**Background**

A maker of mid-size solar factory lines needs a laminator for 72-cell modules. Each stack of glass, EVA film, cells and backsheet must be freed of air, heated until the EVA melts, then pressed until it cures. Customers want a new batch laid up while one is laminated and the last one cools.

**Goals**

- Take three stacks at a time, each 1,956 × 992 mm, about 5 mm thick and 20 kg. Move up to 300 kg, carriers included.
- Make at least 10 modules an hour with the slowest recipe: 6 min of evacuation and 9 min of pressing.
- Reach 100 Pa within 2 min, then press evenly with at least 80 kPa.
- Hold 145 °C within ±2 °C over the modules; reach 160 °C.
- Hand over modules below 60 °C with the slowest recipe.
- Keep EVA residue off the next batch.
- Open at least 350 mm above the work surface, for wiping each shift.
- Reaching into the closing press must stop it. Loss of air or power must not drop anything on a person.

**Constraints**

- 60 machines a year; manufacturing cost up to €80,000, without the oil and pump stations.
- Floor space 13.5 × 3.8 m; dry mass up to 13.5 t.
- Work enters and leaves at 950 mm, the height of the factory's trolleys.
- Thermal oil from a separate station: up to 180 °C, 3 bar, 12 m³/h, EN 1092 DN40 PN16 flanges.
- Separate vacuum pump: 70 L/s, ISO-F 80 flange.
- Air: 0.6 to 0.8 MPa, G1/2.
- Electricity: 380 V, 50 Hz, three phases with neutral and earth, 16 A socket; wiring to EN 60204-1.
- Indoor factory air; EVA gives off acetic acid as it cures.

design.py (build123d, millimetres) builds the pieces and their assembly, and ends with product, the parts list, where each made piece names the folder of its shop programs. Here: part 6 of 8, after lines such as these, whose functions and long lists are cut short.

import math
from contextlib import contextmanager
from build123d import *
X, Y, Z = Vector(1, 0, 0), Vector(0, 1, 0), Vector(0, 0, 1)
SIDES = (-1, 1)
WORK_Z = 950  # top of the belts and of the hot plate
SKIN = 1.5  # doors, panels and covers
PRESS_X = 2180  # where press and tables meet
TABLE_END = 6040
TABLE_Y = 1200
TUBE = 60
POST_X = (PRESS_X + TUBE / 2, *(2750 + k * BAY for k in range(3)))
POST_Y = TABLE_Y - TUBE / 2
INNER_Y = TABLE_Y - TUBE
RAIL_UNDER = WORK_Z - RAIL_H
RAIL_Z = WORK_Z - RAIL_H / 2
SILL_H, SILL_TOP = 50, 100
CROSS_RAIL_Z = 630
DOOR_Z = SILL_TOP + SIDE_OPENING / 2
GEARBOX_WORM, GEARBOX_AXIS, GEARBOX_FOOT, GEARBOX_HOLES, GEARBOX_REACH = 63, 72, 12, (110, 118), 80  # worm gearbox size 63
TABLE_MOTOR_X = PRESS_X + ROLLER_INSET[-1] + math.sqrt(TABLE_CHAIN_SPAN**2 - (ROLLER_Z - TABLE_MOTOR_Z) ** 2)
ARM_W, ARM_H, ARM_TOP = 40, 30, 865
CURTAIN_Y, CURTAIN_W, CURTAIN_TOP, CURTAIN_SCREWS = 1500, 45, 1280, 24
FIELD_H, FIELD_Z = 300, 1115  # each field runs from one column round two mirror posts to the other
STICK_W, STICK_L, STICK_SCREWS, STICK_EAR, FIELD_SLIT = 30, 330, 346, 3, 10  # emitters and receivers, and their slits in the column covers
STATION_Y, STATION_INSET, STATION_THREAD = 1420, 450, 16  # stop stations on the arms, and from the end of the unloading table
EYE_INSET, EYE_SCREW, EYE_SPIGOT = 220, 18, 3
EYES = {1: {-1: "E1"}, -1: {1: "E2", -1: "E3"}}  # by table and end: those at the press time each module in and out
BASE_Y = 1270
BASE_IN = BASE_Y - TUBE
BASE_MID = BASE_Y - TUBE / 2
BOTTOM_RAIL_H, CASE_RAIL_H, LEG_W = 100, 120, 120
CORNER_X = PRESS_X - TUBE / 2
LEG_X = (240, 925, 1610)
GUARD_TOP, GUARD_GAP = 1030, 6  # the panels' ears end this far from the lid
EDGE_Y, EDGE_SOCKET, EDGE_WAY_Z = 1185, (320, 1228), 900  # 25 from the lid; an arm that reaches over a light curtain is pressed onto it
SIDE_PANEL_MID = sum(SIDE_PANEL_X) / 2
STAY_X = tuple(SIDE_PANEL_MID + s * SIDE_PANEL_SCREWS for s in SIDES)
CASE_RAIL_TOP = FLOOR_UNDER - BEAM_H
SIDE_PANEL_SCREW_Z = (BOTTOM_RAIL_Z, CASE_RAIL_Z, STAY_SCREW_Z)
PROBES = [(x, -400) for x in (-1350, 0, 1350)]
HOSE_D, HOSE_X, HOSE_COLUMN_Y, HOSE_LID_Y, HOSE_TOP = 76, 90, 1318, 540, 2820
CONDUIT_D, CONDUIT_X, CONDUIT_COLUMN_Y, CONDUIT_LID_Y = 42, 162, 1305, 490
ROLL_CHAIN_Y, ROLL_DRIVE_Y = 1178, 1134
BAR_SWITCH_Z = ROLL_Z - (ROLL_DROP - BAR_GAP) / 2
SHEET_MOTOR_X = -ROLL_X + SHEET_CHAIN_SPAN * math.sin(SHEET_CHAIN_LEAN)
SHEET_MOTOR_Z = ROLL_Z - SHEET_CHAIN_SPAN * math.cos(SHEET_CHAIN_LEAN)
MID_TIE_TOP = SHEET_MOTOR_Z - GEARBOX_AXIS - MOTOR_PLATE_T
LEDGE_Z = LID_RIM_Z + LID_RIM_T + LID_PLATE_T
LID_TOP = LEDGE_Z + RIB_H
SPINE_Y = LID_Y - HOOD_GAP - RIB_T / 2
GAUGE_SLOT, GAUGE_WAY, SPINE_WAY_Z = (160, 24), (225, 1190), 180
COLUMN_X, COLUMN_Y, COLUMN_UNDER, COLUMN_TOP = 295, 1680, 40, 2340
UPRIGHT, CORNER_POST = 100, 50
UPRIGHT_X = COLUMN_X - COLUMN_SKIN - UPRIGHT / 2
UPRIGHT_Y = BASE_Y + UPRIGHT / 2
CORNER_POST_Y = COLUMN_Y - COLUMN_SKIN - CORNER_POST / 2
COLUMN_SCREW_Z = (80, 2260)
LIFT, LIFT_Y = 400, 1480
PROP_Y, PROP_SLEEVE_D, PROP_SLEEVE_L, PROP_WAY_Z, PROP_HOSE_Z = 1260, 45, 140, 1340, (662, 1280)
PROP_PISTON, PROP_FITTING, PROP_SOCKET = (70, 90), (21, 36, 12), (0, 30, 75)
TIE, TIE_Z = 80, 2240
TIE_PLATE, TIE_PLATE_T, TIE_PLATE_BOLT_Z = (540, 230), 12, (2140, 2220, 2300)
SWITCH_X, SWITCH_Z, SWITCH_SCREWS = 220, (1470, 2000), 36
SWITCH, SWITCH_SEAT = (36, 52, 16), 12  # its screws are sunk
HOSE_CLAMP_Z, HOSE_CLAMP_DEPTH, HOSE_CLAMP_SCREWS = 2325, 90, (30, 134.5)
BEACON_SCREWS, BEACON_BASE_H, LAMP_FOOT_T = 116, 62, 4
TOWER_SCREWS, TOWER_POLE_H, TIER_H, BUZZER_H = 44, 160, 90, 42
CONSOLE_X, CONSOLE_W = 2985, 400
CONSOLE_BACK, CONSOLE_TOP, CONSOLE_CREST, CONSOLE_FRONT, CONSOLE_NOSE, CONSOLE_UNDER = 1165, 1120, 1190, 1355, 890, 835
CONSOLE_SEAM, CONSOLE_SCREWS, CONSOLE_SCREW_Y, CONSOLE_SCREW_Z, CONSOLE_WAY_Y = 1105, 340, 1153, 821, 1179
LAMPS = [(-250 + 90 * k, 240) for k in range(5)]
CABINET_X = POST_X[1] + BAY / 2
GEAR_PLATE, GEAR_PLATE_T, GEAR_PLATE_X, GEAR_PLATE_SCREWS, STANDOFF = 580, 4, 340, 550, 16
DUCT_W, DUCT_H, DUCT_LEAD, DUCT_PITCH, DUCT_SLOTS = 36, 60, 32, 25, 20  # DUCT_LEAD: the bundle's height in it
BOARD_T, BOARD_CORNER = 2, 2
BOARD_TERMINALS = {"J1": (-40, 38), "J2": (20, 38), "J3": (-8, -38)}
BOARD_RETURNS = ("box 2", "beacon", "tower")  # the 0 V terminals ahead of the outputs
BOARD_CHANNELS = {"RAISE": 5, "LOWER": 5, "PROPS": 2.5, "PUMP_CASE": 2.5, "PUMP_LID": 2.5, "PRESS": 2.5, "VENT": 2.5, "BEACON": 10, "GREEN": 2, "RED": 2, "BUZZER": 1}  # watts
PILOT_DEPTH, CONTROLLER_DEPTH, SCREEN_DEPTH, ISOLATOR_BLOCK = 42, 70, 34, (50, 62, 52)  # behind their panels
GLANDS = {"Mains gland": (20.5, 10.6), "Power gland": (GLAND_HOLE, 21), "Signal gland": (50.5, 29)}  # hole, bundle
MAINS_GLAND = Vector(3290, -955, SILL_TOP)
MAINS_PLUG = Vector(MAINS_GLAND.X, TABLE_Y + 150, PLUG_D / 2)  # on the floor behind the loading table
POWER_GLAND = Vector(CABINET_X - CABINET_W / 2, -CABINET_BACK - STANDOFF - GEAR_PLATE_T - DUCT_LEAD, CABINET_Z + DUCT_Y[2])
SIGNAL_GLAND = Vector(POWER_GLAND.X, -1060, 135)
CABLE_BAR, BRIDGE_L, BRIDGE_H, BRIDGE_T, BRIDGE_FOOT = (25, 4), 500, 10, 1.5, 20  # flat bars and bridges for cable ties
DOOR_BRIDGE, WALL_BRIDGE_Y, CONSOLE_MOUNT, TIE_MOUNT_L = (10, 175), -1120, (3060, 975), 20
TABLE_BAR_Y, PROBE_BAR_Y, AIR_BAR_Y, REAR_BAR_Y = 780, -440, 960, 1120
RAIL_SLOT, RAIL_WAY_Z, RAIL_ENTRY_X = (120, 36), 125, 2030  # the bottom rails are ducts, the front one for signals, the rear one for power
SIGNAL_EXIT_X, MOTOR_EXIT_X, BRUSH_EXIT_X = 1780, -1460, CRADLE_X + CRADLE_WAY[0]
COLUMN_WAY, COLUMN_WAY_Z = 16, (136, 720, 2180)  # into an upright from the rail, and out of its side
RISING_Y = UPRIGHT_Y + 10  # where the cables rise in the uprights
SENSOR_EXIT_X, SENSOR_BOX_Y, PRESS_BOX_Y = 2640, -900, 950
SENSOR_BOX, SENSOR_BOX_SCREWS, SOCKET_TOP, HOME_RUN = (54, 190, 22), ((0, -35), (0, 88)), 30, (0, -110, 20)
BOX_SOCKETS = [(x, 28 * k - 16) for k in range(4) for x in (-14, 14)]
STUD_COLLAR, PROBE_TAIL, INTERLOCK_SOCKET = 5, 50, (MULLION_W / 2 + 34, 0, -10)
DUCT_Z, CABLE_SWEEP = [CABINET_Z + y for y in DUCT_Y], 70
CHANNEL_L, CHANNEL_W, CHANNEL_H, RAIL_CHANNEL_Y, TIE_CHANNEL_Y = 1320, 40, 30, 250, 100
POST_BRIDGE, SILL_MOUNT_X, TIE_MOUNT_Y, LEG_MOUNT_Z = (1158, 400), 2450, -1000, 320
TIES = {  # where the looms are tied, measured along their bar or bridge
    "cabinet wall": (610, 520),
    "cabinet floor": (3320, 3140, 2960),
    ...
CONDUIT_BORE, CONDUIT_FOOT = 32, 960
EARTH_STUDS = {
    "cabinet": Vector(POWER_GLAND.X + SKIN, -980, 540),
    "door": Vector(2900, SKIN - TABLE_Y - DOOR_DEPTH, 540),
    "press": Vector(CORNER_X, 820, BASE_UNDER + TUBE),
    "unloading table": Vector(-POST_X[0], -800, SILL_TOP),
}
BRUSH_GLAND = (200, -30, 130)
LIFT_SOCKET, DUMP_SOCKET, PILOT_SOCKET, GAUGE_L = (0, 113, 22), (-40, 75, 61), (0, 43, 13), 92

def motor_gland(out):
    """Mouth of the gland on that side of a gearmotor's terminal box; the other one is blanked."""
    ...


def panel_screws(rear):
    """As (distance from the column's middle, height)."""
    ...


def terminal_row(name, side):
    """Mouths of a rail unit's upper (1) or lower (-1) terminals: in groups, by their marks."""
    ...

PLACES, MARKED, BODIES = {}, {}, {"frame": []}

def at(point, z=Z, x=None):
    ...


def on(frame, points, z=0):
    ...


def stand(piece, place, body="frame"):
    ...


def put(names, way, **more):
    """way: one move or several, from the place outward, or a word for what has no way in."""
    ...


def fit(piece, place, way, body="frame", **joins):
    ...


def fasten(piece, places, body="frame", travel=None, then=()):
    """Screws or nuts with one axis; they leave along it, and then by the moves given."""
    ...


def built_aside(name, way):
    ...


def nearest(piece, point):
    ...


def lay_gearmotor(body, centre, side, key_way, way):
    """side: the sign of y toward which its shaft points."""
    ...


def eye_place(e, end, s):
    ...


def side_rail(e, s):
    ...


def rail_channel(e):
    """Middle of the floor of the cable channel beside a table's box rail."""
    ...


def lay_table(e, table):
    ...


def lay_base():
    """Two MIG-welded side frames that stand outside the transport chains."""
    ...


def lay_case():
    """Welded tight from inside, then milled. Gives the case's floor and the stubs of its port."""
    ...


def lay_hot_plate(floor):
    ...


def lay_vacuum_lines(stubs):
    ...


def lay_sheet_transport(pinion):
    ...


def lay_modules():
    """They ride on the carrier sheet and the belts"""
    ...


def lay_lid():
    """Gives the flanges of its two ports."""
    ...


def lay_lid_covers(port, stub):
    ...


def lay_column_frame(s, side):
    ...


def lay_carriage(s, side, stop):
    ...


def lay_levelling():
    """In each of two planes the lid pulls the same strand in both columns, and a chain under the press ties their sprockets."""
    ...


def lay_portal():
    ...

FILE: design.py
def lay_hose_clamp():
    """Hose and conduit go into the rear column once its carriage is bolted on."""
    fit("Hose clamp", at((HOSE_X, BASE_Y, HOSE_CLAMP_Z)), 100 * Z)
    fasten("Cap screw M5x30", [at((x, BASE_Y - TIE_PLATE_T, HOSE_CLAMP_Z), -Y) for x in HOSE_CLAMP_SCREWS], travel=100)


def lay_switch(place):
    fasten("Proximity switch", [place], travel=50)
    fasten("Cap screw M4x22", on(place, [(0, s * SWITCH_SCREWS / 2) for s in SIDES], SWITCH_SEAT))


def lay_signals():
    beacon, tower = at((0, -LIFT_Y, COLUMN_TOP)), at((0, 0, TIE_Z + TIE / 2))
    tiers = {piece: TOWER_POLE_H + k * TIER_H for k, piece in enumerate(("Green lamp", "Red lamp", "Tower buzzer"))}
    for place, thread, span, parts in ((beacon, 5, BEACON_SCREWS, {"Beacon base": 0, "Beacon dome": BEACON_BASE_H}), (tower, 4, TOWER_SCREWS, {"Tower pole": 0, **tiers})):
        put([stand(piece, place * Pos(0, 0, z)) for piece, z in parts.items()], 150 * Z)
        fasten(f"Button screw M{thread}x10", on(place, [(0, s * span / 2) for s in SIDES], LAMP_FOOT_T))


def lay_press_covers():
    for s, side in zip(SIDES, ("front", "rear")):
        for e in SIDES:
            stick = at((e * UPRIGHT_X, s * (CURTAIN_Y - STICK_W / 2), FIELD_Z), s * Y, e * X)
            fit("Curtain emitter" if s > 0 else "Curtain receiver", stick, [20 * s * Y, 100 * e * X])
            fasten("Cap screw M4x8", on(stick, [(0, k * STICK_SCREWS / 2) for k in SIDES], STICK_EAR), then=[100 * e * X])
        with built_aside(f"{side} column cover", 450 * s * Y):
            place = at((0, s * LIFT_Y, COLUMN_UNDER), Z, s * X)
            fit("Column cover side", place, -50 * s * X, weld=[fit("Column cover", place, 50 * Z)])
        for e in SIDES:
            service = "Vacuum" if e > 0 else "Oil"
            if s > 0:
                fit(f"{service} port plate", at((0, BASE_Y + SKIN / 2, 0), -e * Y, e * X), 500 * Y)
                fasten("Button screw M4x10", [at((e * STAY_X[0], BASE_Y + SKIN, z), Y) for z in SIDE_PANEL_SCREW_Z[:2]])
            panel = f"{service} port panel" if s > 0 else "Left side panel" if e > 0 else "Side panel"
            with built_aside(f"{side} {'inlet' if e > 0 else 'outlet'} panel", 500 * s * Y):
                sheet = fit(panel, at((e * SIDE_PANEL_MID, s * BASE_Y, 0), Z, s * X), 50 * Z)
                fit("Safety edge", at((e * SIDE_PANEL_MID, s * EDGE_Y, GUARD_TOP), Z, s * X), -50 * s * Y, clamp=[sheet])
            fasten("Button screw M4x10", [at((e * x, s * (BASE_Y + SKIN), z), s * Y) for x, z in panel_screws(s > 0)])
            fasten("Button screw M4x10", [at((e * COLUMN_X, s * y, z), e * X) for y in (UPRIGHT_Y, CORNER_POST_Y) for z in COLUMN_SCREW_Z])


def lay_machine():
    lay_base()
    lay_switch(at((CORNER_X, -BASE_IN, BAR_SWITCH_Z), Y, X))
    pinion = lay_gearmotor("sheet motor", Vector(SHEET_MOTOR_X, ROLL_DRIVE_Y - GEARBOX_REACH, SHEET_MOTOR_Z), 1, X, 800 * Z)
    floor, stubs = lay_case()
    lay_hot_plate(floor)
    lay_vacuum_lines(stubs)
    lay_sheet_transport(pinion)
    stops = [lay_column_frame(s, side) for s, side in zip(SIDES, ("front", "rear"))]
    lay_modules()
    lay_lid_covers(*lay_lid())
    lay_portal()
    for z in SWITCH_Z:
        lay_switch(at((-SWITCH_X, BASE_Y, z), -Y, X))
    for column in zip(SIDES, ("front", "rear"), stops):
        lay_carriage(*column)
    lay_levelling()
    lay_hose_clamp()
    lay_signals()
    lay_table(1, "loading")
    fit("Mains plug", at(MAINS_PLUG, Y), 200 * Y)
    lay_table(-1, "unloading")
    lay_press_covers()


def placed(piece, shape):
    return [place * shape for place in PLACES[piece]]


# ======== Harnesses ========
HARNESSES = []
PLUG_REACH = {"ferrule": 5, "screw": 2, "ring M6": 11, "M8 4": 30, "M12 4": 40, "M12 5": 40}
MAINS, MOTOR_WIRE, CONTROL, EARTH = "2.5 mm2 600 V", "1.5 mm2 600 V", "0.5 mm2 flex 600 V", "2.5 mm2 flex green-yellow"
CORE_COLOURS = ("brown", "blue", "black", "white", "grey", "green", "yellow", "pink", "red", "violet", "orange", "grey-pink")
M12_COLOURS = {"1": "brown", "2": "white", "3": "blue", "4": "black", "5": "grey"}  # IEC 60947-5-2
SENSOR_PINS = "1342"  # supply, 0 V, output and second output; IEC 60947-5-2
PHASE_COLOURS = ("brown", "black", "grey")


def place_of(name):
    piece, _, number = name.rpartition("-")
    return Plane(PLACES[piece][int(number) - 1])


def duct_slot(x):
    slots = [CABINET_X + s * GEAR_PLATE_X + DUCT_PITCH * (k - (DUCT_SLOTS - 1) / 2) for s in SIDES for k in range(DUCT_SLOTS)]
    return min(slots, key=lambda slot_x: abs(slot_x - x))


def in_channel(point):
    return {"in": nearest("Cable channel", point)}


def rounded_way(points, reach):
    """Points along a line whose corners are rounded, starting up to reach before each."""
    way = [points[0]]
    for k, (before, corner, after) in enumerate(zip(points, points[1:], points[2:]), 1):
        back, ahead = before - corner, after - corner
        r = min(reach, back.length / (1 + (k > 1)), ahead.length / (1 + (k < len(points) - 2)))
        weight = math.sin(math.radians(back.get_angle(ahead)) / 2)
        for t in (0, 0.25, 0.5, 0.75, 1):
            point = corner + r * ((1 - t) ** 2 * back.normalized() + t**2 * ahead.normalized()) / ((1 - t) ** 2 + 2 * weight * t * (1 - t) + t**2)
            if min((point - way[-1]).length, (point - points[-1]).length) > 4:
                way.append(point)
    return [*way, points[-1]]


class Harness:
    def __init__(self, name, after):
        self.ends, self.holds, self.runs, self.wires, self.cables = {}, {}, [], [], []
        HARNESSES.append({"name": name, "after": after, **vars(self)})
        self.taps, self.branches = {}, {}

    def end(self, name, copy, by, point, out, **more):
        self.ends[name] = {"on": copy, "by": by, "at": Vector(point), "out": out, **more}
        return name

    def unit_end(self, name, copy, by, point, out, pins=(), pitch=4, row=None, **more):
        """An end in its copy's own coordinates; named pins stand in a row."""
        frame = place_of(copy)
        point, out = frame.from_local_coords(Vector(point)), frame.from_local_coords(out) - frame.origin
        row = row or (frame.y_dir if abs(out.dot(frame.x_dir)) > 0.5 else frame.x_dir)
        if pins:
            more["pins"] = {pin: point + (k - (len(pins) - 1) / 2) * pitch * row for k, pin in enumerate(pins)}
        return self.end(name, copy, by, point, out, row=row, **more)

    def earth_end(self, name, out):
        stud = nearest("Earth stud", EARTH_STUDS[name])
        axis = place_of(stud).z_dir
        return self.end(name, stud, "ring M6", EARTH_STUDS[name] + STUD_COLLAR * axis, out, row=axis)

    def box_plug(self, box, socket):
        return self.unit_end(f"socket {socket}", box, "M12 5", (*BOX_SOCKETS[socket - 1], SOCKET_TOP), Z, keyed="numbered sleeve", fitted_in_place=True)

    def sensor_plug(self, name, copy, point=(0, 0, 0), out=-Z):
        return self.unit_end(name, copy, "M8 4", point, out, keyed="numbered sleeve", fitted_in_place=True)

    def hold(self, point, along, **how):
        name = f"h{len(self.holds) + 1}"
        self.holds[name] = {"at": Vector(point), "along": along, **how}
        return name

    def ties(self, piece, along, *points):
        return [self.hold(point, along, tie=nearest(piece, point) if piece in PLACES else piece) for point in points]

    def free_from(self, name):
        stop = self.ends.get(name) or self.holds[name]
        return stop["at"] + PLUG_REACH.get(stop.get("by"), 0) * stop.get("out", Z)

    def ahead(self, name, distance):
        return self.free_from(name) + distance * self.ends[name]["out"]

    def run(self, first, *way, bend=60, slack=0, **more):
        """Ends and holds in turn, with the corners between them; each stretch is cut to the length of its rounded way."""
        via, points = [first], [self.free_from(first)]
        for step in way:
            if isinstance(step, str):
                line = rounded_way([*points, self.free_from(step)], bend)
                via += [round(sum((b - a).length for a, b in zip(line, line[1:])) + slack), *line[1:-1], step]
                points = line[-1:]
            else:
                points.append(Vector(step))
        self.runs.append({"via": via, **more})

    def wire(self, net, chain, size, amps):
        """One wire from each terminal of the chain to the next."""
        pins = [self.terminal(pin) for pin in chain.split(" - ")]
        self.wires.extend([net, a, b, size, amps] for a, b in zip(pins, pins[1:]))

    def cable(self, kind, start, finish, cores, amps):
        self.cables.append({"kind": kind, "from": start, "to": finish, "cores": [[*core, 0 if core[0] == "PE" else amps] for core in cores]})

    def sensor_cable(self, plug, device, nets, amps=0.1, screened=False, mm2=0.34, second=False):
        """nets: one word for each pin of the device, a dash where it is unused. The second outlet of a twin plug takes the device's pin 4 to the socket's pin 2."""
        cores = [(net, "2" if second and pin == "4" else pin, pin, colour) for net, (pin, colour) in zip(nets.split(), M12_COLOURS.items()) if net != "-"]
        self.cable(f"{len(cores)}x{mm2} {'screened ' * screened}PUR flex cable", plug, device, cores, amps)

    def hose(self, size, start, finish):
        self.cables.append({"kind": f"PU hose {size[0]}x{size[1]}", "d": size[0], "from": start, "to": finish})

    def tap(self, key):
        if key not in self.taps:
            self.taps[key] = self.hold((key[1], POWER_GLAND.Y, key[0]), X)
        return self.taps[key]

    def to_duct(self, name, field):
        """Wires are bent through the nearest slot of the duct that their end faces; field cables sweep into the tray."""
        start, out = self.free_from(name), self.ends[name]["out"]
        z = min((z for z in DUCT_Z if (z - start.Z) * out.Z > 0), key=lambda z: abs(z - start.Z))
        x = duct_slot(start.X - CABLE_SWEEP * field)
        corner = (start.X, start.Y, z) if field else (x, POWER_GLAND.Y, z - (DUCT_W / 2 + 8) * out.Z)
        self.branches.setdefault((z, x), []).append([name, corner])

    def terminal(self, pin, field=False):
        """Gives the pin of a marked unit its end, with the run to the duct. Field cables take the lower side of a terminal row."""
        mark, _, number = pin.partition(".")
        if mark in BOARD_TERMINALS and mark not in self.ends:
            x, y = BOARD_TERMINALS[mark]
            side = 1 if y > 0 else -1
            self.ends[mark] = {"board": "Valve driver board-1", "ref": mark, "at": place_of("Valve driver board-1").from_local_coords((x, y + 9 * side, BOARD_T + 4)), "out": side * Z}
            self.to_duct(mark, field)
        if mark not in MARKED:
            return pin
        frame, unit = place_of(MARKED[mark]), MARKED[mark].rpartition("-")[0]
        side, group = next((s, group) for s in (SIDES if field else SIDES[::-1]) for group in terminal_row(unit, s) if number in group)
        name, pins = f"{mark} {next(iter(group))}", {key: frame.from_local_coords(mouth) for key, mouth in group.items()}
        if name not in self.ends:
            self.to_duct(self.end(name, MARKED[mark], "ferrule", sum(pins.values(), Vector()) / len(pins), side * Z, row=X, pins=pins), field)
        return f"{name}.{number}"

    def field_end(self, pin):
        return self.terminal(pin, field=True).partition(".")[0]

    def fill_duct(self, z, goes_on=False):
        """Lays the trunk of one row of ducts with its branches, and gives its first breakout; a lone branch at an end is the trunk's own end."""
        field = z == DUCT_Z[-1]
        keys = sorted(key for key in {*self.taps, *self.branches} if key[0] == z)
        for end in (-1, 0)[: 2 - goes_on]:
            if keys[end] not in self.taps and len(self.branches[keys[end]]) == 1:
                _, x = key = keys.pop(end)
                self.branches[keys[end]].append([*self.branches[key][0], *([] if field else [(x, POWER_GLAND.Y, z)])])
        dressed = {} if field else {"dressed": True}
        for key in keys:
            for branch in self.branches.get(key, []):
                self.run(*branch, self.tap(key), **dressed)
        for s in SIDES:
            row = [self.tap(key) for key in keys if (key[1] - CABINET_X) * s > 0][::s]
            if row:
                trunk = row[:2] if field and s > 0 else row  # the signal cables are tied together as they join their trunk
                self.run(*trunk, **(dressed or {"in": nearest("Cable tray", self.free_from(row[0]))}))
                if trunk != row:
                    self.run(*row[1:], cover="ties")
            if (z, CABINET_X) in keys:
                self.run(self.tap((z, CABINET_X)), row[0], **dressed)
        return self.tap(keys[0])

def wire_door(h, start):
    """The loom hangs in a loop beside the hinges, then runs along the door's tie bridge."""
    door, wall_x = place_of("Control door-1"), POWER_GLAND.X + SKIN + BRIDGE_H + 9
    y, z = door.origin.Y + SKIN + BRIDGE_H + 9, DOOR_Z + DOOR_BRIDGE[1]
    fork = h.hold((wall_x, EARTH_STUDS["cabinet"].Y, DUCT_Z[0]), Y)
    wall = h.ties("Tie bridge", Z, *((wall_x, WALL_BRIDGE_Y, high) for high in TIES["cabinet wall"]))
    stops = h.ties(nearest("Tie bridge", door.origin), X, *((x, y - 2 * k, z) for k, x in enumerate(TIES["door"])))
    h.run(start, (wall_x, POWER_GLAND.Y, DUCT_Z[0]), fork, (wall_x, WALL_BRIDGE_Y, DUCT_Z[0]), *wall, cover="spiral")
    h.run(fork, h.earth_end("cabinet", Z), slack=5)
    h.run(wall[1], (wall_x, WALL_BRIDGE_Y, 380), (2845, y + 10, 380), (2845, y, z), stops[0], cover="spiral")
    for k in range(1, len(LAMPS) + 1):
        h.unit_end(f"H{k}", f"Pilot lamp-{k}", "ferrule", (0, 0, -PILOT_DEPTH), -Z, ("X1", "X2"), 8)
    h.unit_end("S4", "Selector switch-1", "ferrule", (0, 0, -PILOT_DEPTH), -Z, ("13", "14"), 8)
    h.unit_end("A5", "Temperature controller-1", "ferrule", (0, 20, -CONTROLLER_DEPTH), -Z, "P M 11 14 TP TM".split(), 7)
    for pins, side in (("135", -1), ("246", 1)):
        h.unit_end(f"Q0 {pins[0]}", "Isolator block-1", "ferrule", (0, side * ISOLATOR_BLOCK[1] / 2, 30), side * Y, pins, 14)
    for names in (("H2", "H1", h.earth_end("door", Z)), ("A5",), ("H3",), ("H4",), ("H5",), ("Q0 1",), ("S4", "Q0 2")):
        x = h.free_from(names[0]).X
        stops.append(h.hold((x, y - 2, z), X))
        for name in names:
            lead = h.ahead(name, 25)
            turn = {"Q0 2": [(x, lead.Y, lead.Z)], "Q0 1": [], "door": []}.get(name, [(lead.X, lead.Y, (lead.Z + 3 * z) / 4)])
            h.run(name, lead, *turn, stops[-1], dressed=True)
    h.run(*sorted(stops, key=lambda stop: h.free_from(stop).X), dressed=True)


def wire_console(h):
    """Up through the rail, and along the console's back."""
    tie, = h.ties("Tie mount", X, (CONSOLE_MOUNT[0], -CONSOLE_BACK - BRIDGE_H - 5, CONSOLE_MOUNT[1]))
    fork, tap = h.hold((CONSOLE_X, -CONSOLE_WAY_Y, WORK_Z + 5), Z), h.tap((DUCT_Z[0], duct_slot(CONSOLE_X)))
    h.run(tap, (CONSOLE_X, -1000, DUCT_Z[0]), (CONSOLE_X, -1100, 730), (CONSOLE_X, -CONSOLE_WAY_Y, 730), fork, bend=35, dressed=True, cover="spiral")
    buttons = h.hold(h.free_from(tie) + 35 * X, X)
    h.run(fork, (CONSOLE_X, -CONSOLE_WAY_Y, CONSOLE_MOUNT[1]), tie, buttons, dressed=True)
    inward = -place_of("Touch screen-1").z_dir
    back = h.free_from(h.unit_end("A6", "Touch screen-1", "ferrule", (-90, 0, -SCREEN_DEPTH), -Z, "PMAB", 5))
    h.run("A6", back + 25 * inward, (CONSOLE_X - 60, -CONSOLE_WAY_Y - 10, WORK_Z + 55), (CONSOLE_X, -CONSOLE_WAY_Y, WORK_Z + 55), fork, bend=25, cover="sleeve")
    side = h.free_from(h.unit_end("S1", "Stop button-1", "ferrule", (-10, 0, 6 - PILOT_DEPTH), -X, ("11", "12", "21", "22"), 3))
    h.run("S1", side - 20 * X, buttons, dressed=True)
    for mark, copy in (("S2", "Start button-1"), ("S3", "Reset button-1")):
        back = h.free_from(h.unit_end(mark, copy, "ferrule", (0, 0, -PILOT_DEPTH), -Z, ("13", "14")))
        h.run(mark, back + 15 * inward, buttons, dressed=True)


def wire_cabinet():
    h = Harness("Cabinet", "@logic plate")
    for k, (top, under) in enumerate(("12", "34", "56"), 1):
        h.wire(f"L{k}", f"X1.L{k} - Q0 1.{top}", f"{MAINS} flex orange", 9)  # live with the isolator off, EN 60204-1
        h.wire(f"1L{k}", f"Q0 2.{under} - Q1.{top}", f"{MAINS} flex black", 9)
        h.wire(f"2L{k}", f"Q1.{under} - K1.{top}" + " - Q2.1" * (k == 1), f"{MAINS} black", 9)
        h.wire(f"3L{k}", f"K1.{under} - K2.{under}", f"{MAINS} black", 6.4)
        h.wire(f"4L{k}", " - ".join(f"{mark}.{top}" for mark in ("K2", "Q3", "Q4", "Q5", "Q6")), f"{MAINS} black", 6.4)
        for n in (1, 2, 3):
            h.wire(f"U{n}_L{k}", f"Q{n + 2}.{under} - U{n}.L{k}", f"{MOTOR_WIRE} black", 2)
        h.wire(f"5L{k}", f"Q6.{under} - K3.{top}", f"{MOTOR_WIRE} black", 0.4)
        h.wire(f"B{'UVW'[k - 1]}", f"K3.{under} - X1.B{'UVW'[k - 1]}", f"{MOTOR_WIRE} black", 0.4)
        h.wire("PE", f"X1.PE{k} - U{k}.PE", EARTH, 0)
    h.wire("N", "X1.N - Q2.3", f"{MAINS} blue", 1.2)
    for net, chain, colour in (("6L", "Q2.2 - G1.L", "black"), ("6N", "Q2.4 - G1.N", "blue")):
        h.wire(net, chain, f"{MOTOR_WIRE} {colour}", 1.2)
    for chain in ("X1.PE - cabinet.1", "X1.PE4 - door.1", "X1.PE5 - G1.PE"):
        h.wire("PE", chain, EARTH, 0)
    h.wire("+24V", "G1.P - X2.FEED", f"{MAINS} red", 5)
    h.wire("0V", "G1.M - X2.M0", f"{MAINS} white", 5)
    h.wire("0V>PE", "X2.M4 - X1.PE2", EARTH, 0)  # the 24 V circuit is earthed here
    for chain in ("X2.P5 - A2.P - A1.P - A4.A1 - A3.A1 - K1.21", "U3.RA - X2.P6 - J1.1", "X2.P7 - A5.P - H1.X1 - S4.13", "X2.P7 - A6.P - S2.13 - S3.13"):
        h.wire("+24V", chain, f"{CONTROL} red", 1.5)
    for chain in ("X2.M5 - A2.M - A1.M - A4.A2 - A3.A2", "X2.M6 - J1.2", "X2.M7 - A5.M - H1.X2 - H2.X2 - H3.X2 - H4.X2 - H5.X2", "X2.M1 - A6.M",
                  "X2.M2 - K3.A2 - K2.A2 - K1.A2", "X2.M3 - U3.COM - U2.COM - U1.COM"):
        h.wire("0V", chain, f"{CONTROL} white", 1.5)
    field = {"A3": "C1 C2 C3 C4 D1 D2 D3 D4 D5 D6 D7 D8 F1 F2 F3 F4 F5 F6 F7 F8 V1 V2 V3 V4", "A1": "UP DOWN BAR E1 E2 E3 B1 B2 FLOW", "A2": "G1 G2"}
    signals = {
        "ENABLE1": "A3.OUT1 - K1.A1", "ENABLE2": "A3.OUT2 - K2.A1", "K1_OFF": "K1.22 - K2.22", "EDM": "K2.21 - A3.EDM", "SAFE": "A3.AUX - A1.SAFE", "RESET": "S3.14 - A3.RESET",
        "U3_READY": "U3.RC - U2.RA", "U2_READY": "U2.RC - U1.RA", "READY": "U1.RC - A1.READY", "START": "S2.14 - A1.START", "AUTO": "S4.14 - A1.AUTO", "BRUSH": "A1.BRUSH - K3.A1",
        "HEAT_ON": "A1.HEAT - A5.11", "HEAT_CALL": "A5.14 - A4.11", "HEAT_SAFE": "A4.14 - A3.23", "HEAT": "A3.24 - X2.HEAT", "PUMP_ON": "A1.PUMP - A3.33", "PUMP": "A3.34 - X2.PUMP",
        "STOP1": "A3.S11 - S1.11", "Z1": "S1.12 - X2.Z1", "Z3>Z5": "X2.Z3 - X2.Z5", "Z7": "X2.Z7 - A3.S12",
        "STOP2": "A3.S21 - S1.21", "Z2": "S1.22 - X2.Z2", "Z4>Z6": "X2.Z4 - X2.Z6", "Z8": "X2.Z8 - A3.S22",
        **{f"RUN{k}": f"A1.RUN{k} - U{k}.RUN" for k in (1, 2, 3)},
        **{f"H{k}": f"A1.H{k} - H{k}.X1" for k in (2, 3, 4, 5)},
        **{net: f"X2.{net} - {mark}.{net}" for mark, nets in field.items() for net in nets.split()},
        **{f"Y_{channel}": f"A1.{channel} - J2.{k}" for k, channel in enumerate(reversed(BOARD_CHANNELS), 1)},
    }
    for net, chain in signals.items():
        h.wire(net, chain, f"{CONTROL} blue", 0.2)
    pairs = [(f"X2.T{2 * k + 1}", f"{mark}.TP", [(f"T{2 * k + n}", f"T{2 * k + n}", pin, colour) for n, pin, colour in ((1, "TP", "black"), (2, "TM", "white"))]) for k, mark in enumerate(("A5", "A4", "A2"))]
    for start, finish, cores in (*pairs, ("A1.A", "A6.A", [("RS485_A", "A", "A", "brown"), ("RS485_B", "B", "B", "white")])):
        h.cable("2x0.25 twisted pair cable" if start == "A1.A" else "2x0.25 type J cable", *(h.terminal(pin).partition(".")[0] for pin in (start, finish)), cores, 0.01)
    wire_console(h)
    h.run(*(h.tap((z, CABINET_X)) for z in DUCT_Z[:2]), dressed=True, cover="spiral")
    h.fill_duct(DUCT_Z[1])
    wire_door(h, h.fill_duct(DUCT_Z[0], goes_on=True))
    for stop in (*h.ends.values(), *h.holds.values()):  # door and console are connected once they are on
        if stop["at"].Y < -INNER_Y and stop.get("on", stop.get("tie")) not in (None, "Touch screen-1"):
            stop["after"] = "@console"


def wire_mains():
    """The flex leaves through the cabinet's floor and lies under the table."""
    h = Harness("Mains", "Mains plug-1")
    frame, (x, y, z) = place_of(MARKED["X1"]), MAINS_GLAND
    pins, floor = {pin: frame.from_local_coords(mouth) for pin, mouth in terminal_row("Power terminals", -1)[-1].items()}, GLANDS["Mains gland"][1]
    h.run(h.end("X1", MARKED["X1"], "ferrule", pins["L3"], -Z, row=X, pins=pins), pins["L3"] - 35 * Z, (x, y, z + 80), h.hold((x, y, z - 10), Z, by="Mains gland-1"),
          (x, y, floor), (x, TABLE_Y, floor), h.end("plug", "Mains plug-1", "screw", MAINS_PLUG, -Y))
    h.cable("5x2.5 cable", "X1", "plug", [(pin, pin, str(k), colour) for k, (pin, colour) in enumerate(zip(pins, (*PHASE_COLOURS, "blue", "green-yellow")), 1)], 9)


def wire_table_motor(h, e, start):
    motor = nearest("Gearmotor", (e * TABLE_MOTOR_X, 0, 0))
    gland = h.free_from(h.unit_end(f"M{2 - e}", motor, "screw", motor_gland(-Y), -Y))
    y, z = e * TABLE_BAR_Y, SILL_TOP + CABLE_BAR[1] + 5
    h.run(start, (e * POST_X[0], y, z), *h.ties("Table cable bar", X, *((e * x, y, z) for x in TIES["table motor"])), (gland.X, y, z), (gland.X, y, gland.Z), f"M{2 - e}", bend=90)


def wire_motors():
    """From the cabinet across the loading table, through the rear bottom rail of the press, and across the unloading table."""
    h = Harness("Motors", "@unloading table")
    colours = (*PHASE_COLOURS, "green-yellow")
    for k in (1, 2, 3):
        h.cable("4x1.5 screened cable", h.field_end(f"U{k}.U"), f"M{k}", zip((*(f"M{k}_{pin}" for pin in "UVW"), "PE"), "UVWE", "1234", colours), 2)
    h.cable("4x1 cable", h.field_end("X1.BU"), "M4", zip(("BU", "BV", "BW", "PE"), ("BU", "BV", "BW", "PE1"), "1234", colours), 0.4)
    for pin, stud in (("PE3", "press"), ("PE4", "unloading table")):
        h.wires.append(["PE", h.terminal(f"X1.{pin}", field=True), f"{stud}.1", "4 mm2 green-yellow", 0])
    x, z, bar_z = POST_X[0], SILL_TOP + SKIN + 12, SILL_TOP + CABLE_BAR[1] + 12
    near, far = (h.hold((e * x, e * (CHANNEL_L / 2 + 20), z - 6 * (e < 0)), Y) for e in (1, -1))
    bar = h.ties("Table cable bar", X, *((tie_x, -TABLE_BAR_Y, bar_z) for tie_x in TIES["power trunk"]))
    h.run(h.fill_duct(DUCT_Z[-1], goes_on=True), h.hold(POWER_GLAND - 10 * X, X, by="Power gland-1"), POWER_GLAND - 80 * X, (2580, -TABLE_BAR_Y, bar_z), *bar, bend=90, cover="ties")
    h.run(bar[-1], (x, -TABLE_BAR_Y, bar_z), near, bend=90, **in_channel((x, 0, z)))
    y, high = BASE_MID - 4, RAIL_WAY_Z + 10
    brush, sheet = (h.hold((exit_x, y, high), X) for exit_x in (BRUSH_EXIT_X + 80, MOTOR_EXIT_X + 80))
    corner = h.hold((-2150, 1110, RAIL_WAY_Z), X + Y)
    h.run(near, (x, 950, RAIL_WAY_Z), (2130, 1130, high), (RAIL_ENTRY_X - 30, y, RAIL_WAY_Z - 3), (1800, y, high), brush, sheet, (-1800, y, high),
          (30 - RAIL_ENTRY_X, y, RAIL_WAY_Z - 3), (-2120, 1140, high), corner, **{"in": "Rear bottom rail-1"})
    h.run(corner, (-x, 1040, z - 6), far, cover="ties", **in_channel((-x, 0, z)))
    h.run(near, (x, 720, z + 5), (CORNER_X, 770, z + 10), h.earth_end("press", -Y))
    h.run(far, h.earth_end("unloading table", Y))
    wire_table_motor(h, 1, near)
    wire_table_motor(h, -1, far)
    gland = h.free_from(h.unit_end("M4", "Brush motor-1", "screw", BRUSH_GLAND, X))
    grip = h.hold((BRUSH_EXIT_X, BASE_IN - 10, RAIL_WAY_Z), Y, by="Rail gland-1")
    h.run(brush, (BRUSH_EXIT_X, y + 16, RAIL_WAY_Z), grip, bend=40)
    h.run(grip, (BRUSH_EXIT_X, gland.Y, RAIL_WAY_Z), gland + 30 * X, "M4", slack=5)
    gland = h.free_from(h.unit_end("M2", nearest("Gearmotor", (SHEET_MOTOR_X, BASE_IN, SHEET_MOTOR_Z)), "screw", motor_gland(X), X))
    leg_x = LEG_W / 2 + BRIDGE_H + 5 - LEG_X[2]
    h.run(sheet, (MOTOR_EXIT_X + 15, y, high), (leg_x, BASE_MID, 240), *h.ties("Tie mount", Z, (leg_x, BASE_MID, LEG_MOUNT_Z)), (leg_x, BASE_MID, 410), (gland.X + 110, 1200, 480), gland + 110 * X, "M2", bend=80)


def wire_table_box(h, e, *way):
    """The last stretch of a table's home run: up the front post to its sensor box."""
    x, y = e * (POST_X[1] - TUBE / 2 - BRIDGE_H - 4.5), -POST_BRIDGE[0]
    name = h.unit_end(f"box {2 - e}", nearest("Sensor box", (x, y, CROSS_RAIL_Z)), "screw", HOME_RUN, -Y)
    mouth = h.free_from(name)
    h.run(*way, (x, y, 250), *h.ties("Tie bridge", Z, *((x, y, z) for z in TIES["box post"])), (x, y + 10, mouth.Z), mouth - 60 * Y, name, bend=40)


def wire_upright(h, e, s, fork):
    """From a fork inside an upright to its safety edge, its emitter or receiver and its prop's switch. Gives the fork from which further cables rise."""
    x, name = e * UPRIGHT_X, f"{'rear' if s > 0 else 'front'} {'inlet' if e > 0 else 'outlet'}"
    edge = nearest("Safety edge", (e * SIDE_PANEL_MID, s * EDGE_Y, GUARD_TOP))
    plug = h.free_from(h.sensor_plug(f"{name} edge", edge, (e * s * (EDGE_SOCKET[0] - SIDE_PANEL_MID), EDGE_SOCKET[1] - EDGE_Y, 0)))
    h.run(fork, (x, s * RISING_Y, EDGE_WAY_Z), (x, plug.Y, EDGE_WAY_Z), (plug.X, plug.Y, EDGE_WAY_Z - 30), f"{name} edge", bend=30)
    upper, turn = h.hold((x, s * RISING_Y, FIELD_Z - 70), Z), (x, s * RISING_Y, FIELD_Z)
    stick = h.sensor_plug(f"{name} curtain", nearest("Curtain emitter" if s > 0 else "Curtain receiver", turn))
    h.run(fork, upper)
    h.run(upper, turn, stick, bend=30)
    if e == s:
        plug = h.sensor_plug(f"{name.split()[0]} prop", nearest("Prop cylinder", turn), PROP_SOCKET)
        h.run(upper, (x, s * (UPRIGHT_Y - 12), FIELD_Z), (x, s * (UPRIGHT_Y - 12), PROP_WAY_Z), (x, s * (BASE_Y + UPRIGHT + 15), PROP_WAY_Z), h.ahead(plug, 20), plug, bend=30)
    return upper


def wire_signals():
    """From the cabinet through the front bottom rail of the press to the three sensor boxes, the thermocouples and the lamps.
    The curtains' receivers, the safety edges and the dump valves have cables of their own, which pass no box or board."""
    h = Harness("Signals", "Hose clamp-1")

    def from_row(kind, finish, pins, numbers=None):
        nets = [{"P": "+24V", "M": "0V"}.get(pin[:-1], pin) if pin[-1].isdigit() else pin for pin in pins.split()]
        colours = ("black", "white") if "type J" in kind else CORE_COLOURS
        h.cable(f"{len(nets)}x{kind} cable", h.field_end(f"X2.{pins.split()[0]}"), finish, zip(nets, pins.split(), numbers or map(str, range(1, len(nets) + 1)), colours), 0.01 if "type J" in kind else 0.4)

    def from_board(finish, nets, first=1):
        pins = [*BOARD_RETURNS, *BOARD_CHANNELS]
        cores = [(pin if k else "0V", str(pins.index(pin) + 1), str(first + k), CORE_COLOURS[k]) for k, pin in enumerate((finish, *nets))]
        h.cable(f"{len(cores)}x0.5 cable", h.field_end("J3.1"), finish, cores, 0.5)

    from_row("0.34", "box 1", "P1 M1 D1 D2 D3 D4 Z1 Z2 Z3 Z4 E1")
    from_row("0.34 screened", "box 2", "P3 M3 UP DOWN G1 G2 HEAT PUMP FLOW B2")
    from_row("0.34", "box 3", "P2 M2 D5 D6 D7 D8 Z5 Z6 Z7 Z8 E2 E3")
    from_row("0.25", "front inlet curtain", "P8 M8 C1 C2", SENSOR_PINS)
    from_row("0.25", "front outlet curtain", "P8 M8 C3 C4", SENSOR_PINS)
    for k, name in enumerate(("front inlet", "front outlet", "rear inlet", "rear outlet")):
        from_row("0.25", f"{name} edge", f"F{2 * k + 1} F{2 * k + 2}")
    from_row("0.34", "dump valves", "V1 V2 M9 V3 V4")
    from_row("0.25", "front prop", "P4 M4 B1", SENSOR_PINS)
    from_row("0.34", "crossbar switch", "P4 M4 BAR", SENSOR_PINS)
    for k in range(len(PROBES)):
        from_row("0.25 screened type J", f"probe {k + 1}", f"T{2 * k + 1} T{2 * k + 2}")
    from_board("box 2", list(BOARD_CHANNELS)[:7], 11)
    from_board("beacon", ["BEACON"])
    from_board("tower", ["GREEN", "RED", "BUZZER"])

    _, gland_y, gland_z = SIGNAL_GLAND
    floor_z, sill_z, y, z = SILL_TOP + SKIN + BRIDGE_H + 15.5, SILL_TOP + BRIDGE_H + 14, 4 - BASE_MID, COLUMN_WAY_Z[0]
    fork = h.hold(SIGNAL_GLAND - 70 * X, X)
    sill_y = -POST_BRIDGE[0]
    near, far = h.ties("Tie mount", X, (SILL_MOUNT_X, sill_y, sill_z), (-SILL_MOUNT_X, sill_y, sill_z - 9))
    floor = h.ties(nearest("Tie bridge", (CABINET_X, gland_y, 0)), X, *((x, gland_y, floor_z) for x in TIES["cabinet floor"]))
    h.run(h.fill_duct(DUCT_Z[-1], goes_on=True), (CABINET_X, POWER_GLAND.Y, DUCT_Z[-1]), (CABINET_X, gland_y, floor_z), *floor,
          h.hold(SIGNAL_GLAND - 10 * X, X, by="Signal gland-1"), fork, (2660, gland_y, gland_z), (2540, sill_y, sill_z), near, bend=80, cover="ties")
    wire_table_box(h, 1, fork, (2640, gland_y, gland_z), (2630, -1100, 210))
    switch, rise, column, outlet = (h.hold((x, y, z), X) for x in (1920, SIGNAL_EXIT_X + 80, UPRIGHT_X + 70, 70 - UPRIGHT_X))
    h.run(near, (2330, sill_y, sill_z), (2250, -1120, RAIL_WAY_Z), (2130, -1120, z), (RAIL_ENTRY_X - 30, y, RAIL_WAY_Z - 3), switch, cover="ties")
    h.run(switch, rise, column, outlet, (-1800, y, z), (30 - RAIL_ENTRY_X, y, RAIL_WAY_Z), (-2130, -1130, RAIL_WAY_Z), (-2260, -1130, 118), (-2330, sill_y, sill_z - 9), far,
          **{"in": "Front bottom rail-1"})
    wire_table_box(h, -1, far, (-2640, sill_y, sill_z - 9))
    h.run(switch, (CORNER_X, -BASE_MID, RAIL_WAY_Z), (CORNER_X, 9 - BASE_Y, BAR_SWITCH_Z), h.sensor_plug("crossbar switch", "Proximity switch-1"), bend=25, cover="braid")

    top = h.hold((120, -UPRIGHT_Y, COLUMN_WAY_Z[2]), X)
    for e, start in zip(SIDES, (outlet, column)):
        fork = h.hold((e * UPRIGHT_X, -RISING_Y, EDGE_WAY_Z - 70), Z)
        h.run(start, (e * UPRIGHT_X, y, z), (e * UPRIGHT_X, -RISING_Y, z), fork, bend=40, cover="braid")
        upper = wire_upright(h, e, -1, fork)
    h.run(upper, (UPRIGHT_X, -UPRIGHT_Y, COLUMN_WAY_Z[2]), top, bend=30, cover="braid")
    h.run(top, (60, -UPRIGHT_Y, COLUMN_WAY_Z[2]), (0, -LIFT_Y, TIE_Z), h.unit_end("beacon", "Beacon base-1", "screw", (0, 0, 0), -Z), bend=40)
    h.run(top, (60, -UPRIGHT_Y, COLUMN_WAY_Z[2]), (0, -UPRIGHT_Y, TIE_Z), (0, 0, TIE_Z), h.unit_end("tower", "Tower pole-1", "screw", (0, 0, 0), -Z, "1234", 2.5), bend=30)

    x, leg_x, tie_z, bar_z = LEG_X[2], LEG_X[2] + LEG_W / 2 + 10, MID_TIE_TOP + SKIN + 8, CASE_RAIL_TOP - CABLE_BAR[1] - 5
    fork, mount_z = h.hold((x, PROBE_BAR_Y - 140, tie_z), Y), tie_z + BRIDGE_H - SKIN
    h.run(rise, (SIGNAL_EXIT_X + 15, y, z), (leg_x, -BASE_MID, 240), (leg_x, -1200, mount_z + 10), (x, -1090, mount_z), *h.ties("Tie mount", Y, (x, TIE_MOUNT_Y, mount_z)), fork, bend=70, cover="ties")
    past_box = h.hold((x, 660, tie_z), Y)
    h.run(fork, past_box, **in_channel((x, 0, tie_z)))
    h.run(past_box, (x, 730, tie_z), (x, 790, mount_z), h.unit_end("box 2", "Sensor box-1", "screw", HOME_RUN, -Y, [str(k) for k in range(1, 19)], 2))
    wire_press_devices(h, past_box)
    forks = [h.hold((probe_x + 100, PROBE_BAR_Y, bar_z), X, **({} if k else {"tie": "Probe cable bar-1"})) for k, (probe_x, _) in enumerate(PROBES)]
    ties = h.ties("Probe cable bar", X, *((tie_x, PROBE_BAR_Y, bar_z) for tie_x in TIES["probes"]))
    h.run(fork, (x, PROBE_BAR_Y, tie_z), (x, PROBE_BAR_Y, bar_z), *sorted(forks + ties, key=lambda stop: -h.free_from(stop).X))
    for k, (probe, stop) in enumerate(zip(PROBES, forks), 1):
        h.run(stop, (*probe, bar_z), h.unit_end(f"probe {k}", f"Thermocouple-{k}", "lead", (0, 0, -PROBE_TAIL), -Z))
    for stop in (*h.ends.values(), *h.holds.values()):  # the tails are laid into the tables once these stand
        if abs(stop["at"].X) > PRESS_X:
            stop["after"] = "@unloading table"
    for name, step in (("crossbar switch", "@base"), ("lid down", "@tie bar"), ("lid up", "@tie bar")):  # each is plugged before it is screwed down over its lead
        h.ends[name]["after"] = step


def wire_table_sensors(e, table):
    box, (x, _, z) = nearest("Sensor box", (e * POST_X[1], SENSOR_BOX_Y, 0)), rail_channel(e) + (SKIN + 6) * Z
    high, arm_z, floor_z = RAIL_UNDER - 35, ARM_TOP - ARM_H / 2, RAIL_UNDER + 10
    loop = ["Z1 Z2", "Z3 Z4"] if e > 0 else ["Z5 Z6", "ZA1 ZA2", "ZB1 ZB2", "Z7 Z8"]  # both channels run through the stations in series
    stages = iter(zip(loop, loop[1:]))
    for s, side, sockets in zip(SIDES, ("front", "rear"), ((2, 3, 1), (8, 5, 7, 6))):
        h = Harness(f"{table.title()} {side} sensors", f"@{table} table")
        y, door = s * POST_Y, 4 - 2 * e + s
        stations = {"arm stop": (e * POST_X[1], s * STATION_Y, arm_z)} if s >= e else {}
        if s > e:
            stations["end stop"] = (STATION_INSET - TABLE_END, y - 12, RAIL_Z)
        plugs = [h.box_plug(box, socket) for socket in sockets[: 2 + len(stations)]]
        fork = h.hold((e * (POST_X[1] - 20), SENSOR_BOX_Y + 26 + 110 * s, high), Y)
        for plug in plugs:
            h.run(plug, (*tuple(h.free_from(plug))[:2], high), fork, bend=30)
        for plug, (name, point) in zip(plugs[2:], stations.items()):
            h.sensor_cable(plug, h.unit_end(name, nearest("Stop station", point), "screw", (0, 0, 0), -Z), " ".join(next(stages)), mm2=0.25)
        leave = Vector(x, 980, z) if s > 0 else h.free_from(fork) - 40 * Y
        if s > 0:
            start, fork = fork, h.hold(leave - 50 * Y, Y)
            h.run(start, (e * (POST_X[1] - 20), -720, high), (e * 2640, -640, 720), (e * 2640, -560, z), (x, -460, z), fork, bend=40, **in_channel((x, 0, z)))
        head = h.free_from(h.sensor_plug("interlock", nearest("Door interlock", (x, y, 0)), INTERLOCK_SOCKET, X))
        h.run(fork, leave, head + 220 * e * X, "interlock")
        h.sensor_cable(plugs[1], "interlock", f"+24V D{door + 1} 0V D{door}")
        way = [fork, leave, (e * SENSOR_EXIT_X, s * 1110, high - 15), (e * SENSOR_EXIT_X, y, high - 15)]
        turn, eyes = (e * SENSOR_EXIT_X, y, arm_z), {}
        for k, (end, net) in enumerate(EYES[e].items()):  # two eyes share a twin-outlet plug; those in front only send
            eyes[end] = h.sensor_plug(f"eye {net}", nearest("Photo eye", eye_place(e, end, s)), (0, 0, -EYE_SPIGOT))
            h.sensor_cable(plugs[0], eyes[end], "+24V - 0V" if s < 0 else f"+24V - 0V {net}", second=k > 0)
        if stations:
            inside = h.hold((e * SENSOR_EXIT_X, y, RAIL_UNDER + 15), Z)
            h.run(*way, inside, bend=30, cover="ties")
            way = [inside]
        h.run(*way, turn, h.ahead(eyes[-1], 24) + 100 * e * X, h.ahead(eyes[-1], 24), eyes[-1], bend=25, **{"in": side_rail(e, s)})
        way.append(turn)
        if 1 in eyes:
            inside = h.hold((e * (SENSOR_EXIT_X + 50), y, arm_z), X)
            h.run(*way, inside, bend=30)
            way = [inside]
        if stations:
            along_arm = [(e * POST_X[1], s * (TABLE_Y + k * (STATION_Y - TABLE_Y) / 4), arm_z - 1.5 * k) for k in range(1, 5)]
            h.run(*way, (e * POST_X[1], y - 12 * s, arm_z), *along_arm, "arm stop", bend=28)
        way.append((e * 2850, y - 12 * s, floor_z))
        if "end stop" in stations:
            turn = Vector(stations["end stop"])
            branch = h.hold((turn.X + 200, turn.Y, floor_z), X)
            h.run(*way, branch, bend=30, **{"in": side_rail(e, s)})
            h.run(branch, (turn.X + 120, turn.Y, floor_z), turn, "end stop", bend=30)
            way = [branch]
        if 1 in eyes:
            eye = h.ahead(eyes[1], 22)
            h.run(*way, (eye.X - 300 * e, y - 12 * s, floor_z), eye - 100 * e * X, eye, eyes[1], bend=25, **{"in": side_rail(e, s)})


def arch(x, column_y, lid_y):
    """Corners of the bow that takes up the lid's stroke."""
    return (x, column_y, HOSE_TOP), (x, lid_y, HOSE_TOP)


def wire_press_devices(h, past_box):
    """From the press's sensor box along the rear cable bar; the lid's gauge is reached through the conduit."""
    y, z = REAR_BAR_Y, CASE_RAIL_TOP - CABLE_BAR[1] - 8
    fork = h.hold((LEG_X[2], PRESS_BOX_Y + 26, 490), Z)
    devices = {"pilot valves": "PUMP_CASE PUMP_LID 0V PRESS VENT", "lift valve": "PROPS RAISE 0V LOWER", "case gauge": "+24V - 0V G1", "lid gauge": "+24V - 0V G2",
               "lid down": "+24V - 0V DOWN", "lid up": "+24V - 0V UP"}
    for socket, (device, nets) in enumerate(devices.items(), 1):
        plug = h.box_plug("Sensor box-1", socket)
        h.run(plug, h.free_from(plug) + 30 * Z, h.free_from(fork) - 30 * Z, fork)
        h.sensor_cable(plug, device, nets, 0.4 if "valve" in device else 0.1, "gauge" in device)
    ties = h.ties("Rear cable bar", X, *((x, y, z) for x in TIES["press devices"]))
    h.run(fork, (LEG_X[2], PRESS_BOX_Y + 26, 560), (LEG_X[2] - 40, y, z), *ties, cover="ties")
    h.run(past_box, h.free_from(past_box) + 40 * Y, h.free_from(fork) - (0, 200, 50), h.free_from(fork) - 50 * Z, fork, bend=45, cover="ties")
    dump = h.ahead(h.unit_end("dump valves", "Lift valve-1", "M12 5", DUMP_SOCKET, -X, keyed="B coding"), 35)
    h.run("dump valves", dump, (dump.X + 15, y + 55, dump.Z + 50), (dump.X + 40, y + 10, z - 15), ties[0], bend=35)
    for tie, name, copy, socket in ((ties[0], "pilot valves", "Pilot valve block-1", PILOT_SOCKET), (ties[1], "lift valve", "Lift valve-1", LIFT_SOCKET)):
        top = h.free_from(h.unit_end(name, copy, "M12 5", socket, Y, keyed="numbered sleeve"))
        h.run(name, (top.X, top.Y, z - 15), tie, bend=40)
    back = h.free_from(h.unit_end("case gauge", "Vacuum gauge-1", "M12 4", (0, 0, GAUGE_L), Z))
    h.run("case gauge", (back.X, 1000, back.Z), (back.X, y - 30, z), ties[3], bend=40)

    way_z, inside_x = COLUMN_WAY_Z[1], -SWITCH_X - 15
    inside = h.hold((inside_x, UPRIGHT_Y, SWITCH_Z[0] - 70), Z)
    inlet, forks = h.hold((120, 1220, 695), X), [h.hold((e * UPRIGHT_X, RISING_Y, EDGE_WAY_Z - 70), Z) for e in SIDES]
    h.run(ties[-1], (-150, y, z), (-150, 1190, z), (-150, 1190, way_z - 20), (-150, UPRIGHT_Y, way_z), (inside_x, UPRIGHT_Y, way_z), forks[0], bend=30, cover="ties")
    h.run(inlet, (155, 1235, 700), (155, UPRIGHT_Y, way_z), (UPRIGHT_X, UPRIGHT_Y, way_z), forks[1], bend=30)
    upper, _ = (wire_upright(h, e, 1, fork) for e, fork in zip(SIDES, forks))
    h.run(upper, inside)
    for socket, device, nets in ((3, "rear prop", "+24V - 0V B2"), (5, "rear outlet curtain", "+24V - 0V"), (6, "rear inlet curtain", "+24V - 0V")):  # on twin-outlet plugs
        h.sensor_cable(f"socket {socket}", device, nets, mm2=0.25, second=True)
    for k, (name, high) in enumerate(zip(("lid down", "lid up"), SWITCH_Z), 2):
        h.run(inside, (-SWITCH_X, UPRIGHT_Y + 10, high), h.sensor_plug(name, f"Proximity switch-{k}"), bend=30)

    foot, = h.ties("Tie mount", Z, (CONDUIT_X, CONDUIT_COLUMN_Y, CONDUIT_FOOT))
    clamp = h.hold((CONDUIT_X, CONDUIT_COLUMN_Y, HOSE_CLAMP_Z), Z, by="Hose clamp-1")
    gland = h.hold((CONDUIT_X, CONDUIT_LID_Y, LID_TOP + 25), Z, by="Conduit gland-1")
    h.run(ties[-2], (70, y, z), (70, 1200, 690), inlet, (CONDUIT_X + 8, 1235, 715), (CONDUIT_X, CONDUIT_COLUMN_Y, 810), foot, bend=40)
    h.run(foot, clamp, *arch(CONDUIT_X, CONDUIT_COLUMN_Y, CONDUIT_LID_Y), gland, bend=HOSE_TOP, cover=f"conduit {CONDUIT_BORE}")
    spine_z = LEDGE_Z + SPINE_WAY_Z
    h.unit_end("lid gauge", "Vacuum gauge-2", "M12 4", (0, 0, GAUGE_L), Z, row=X, exit=-Z, fitted_in_place=True)
    h.run(gland, (CONDUIT_X, CONDUIT_LID_Y, spine_z), (CONDUIT_X, SPINE_Y + 45, spine_z), (*GAUGE_WAY, spine_z), "lid gauge", bend=40)
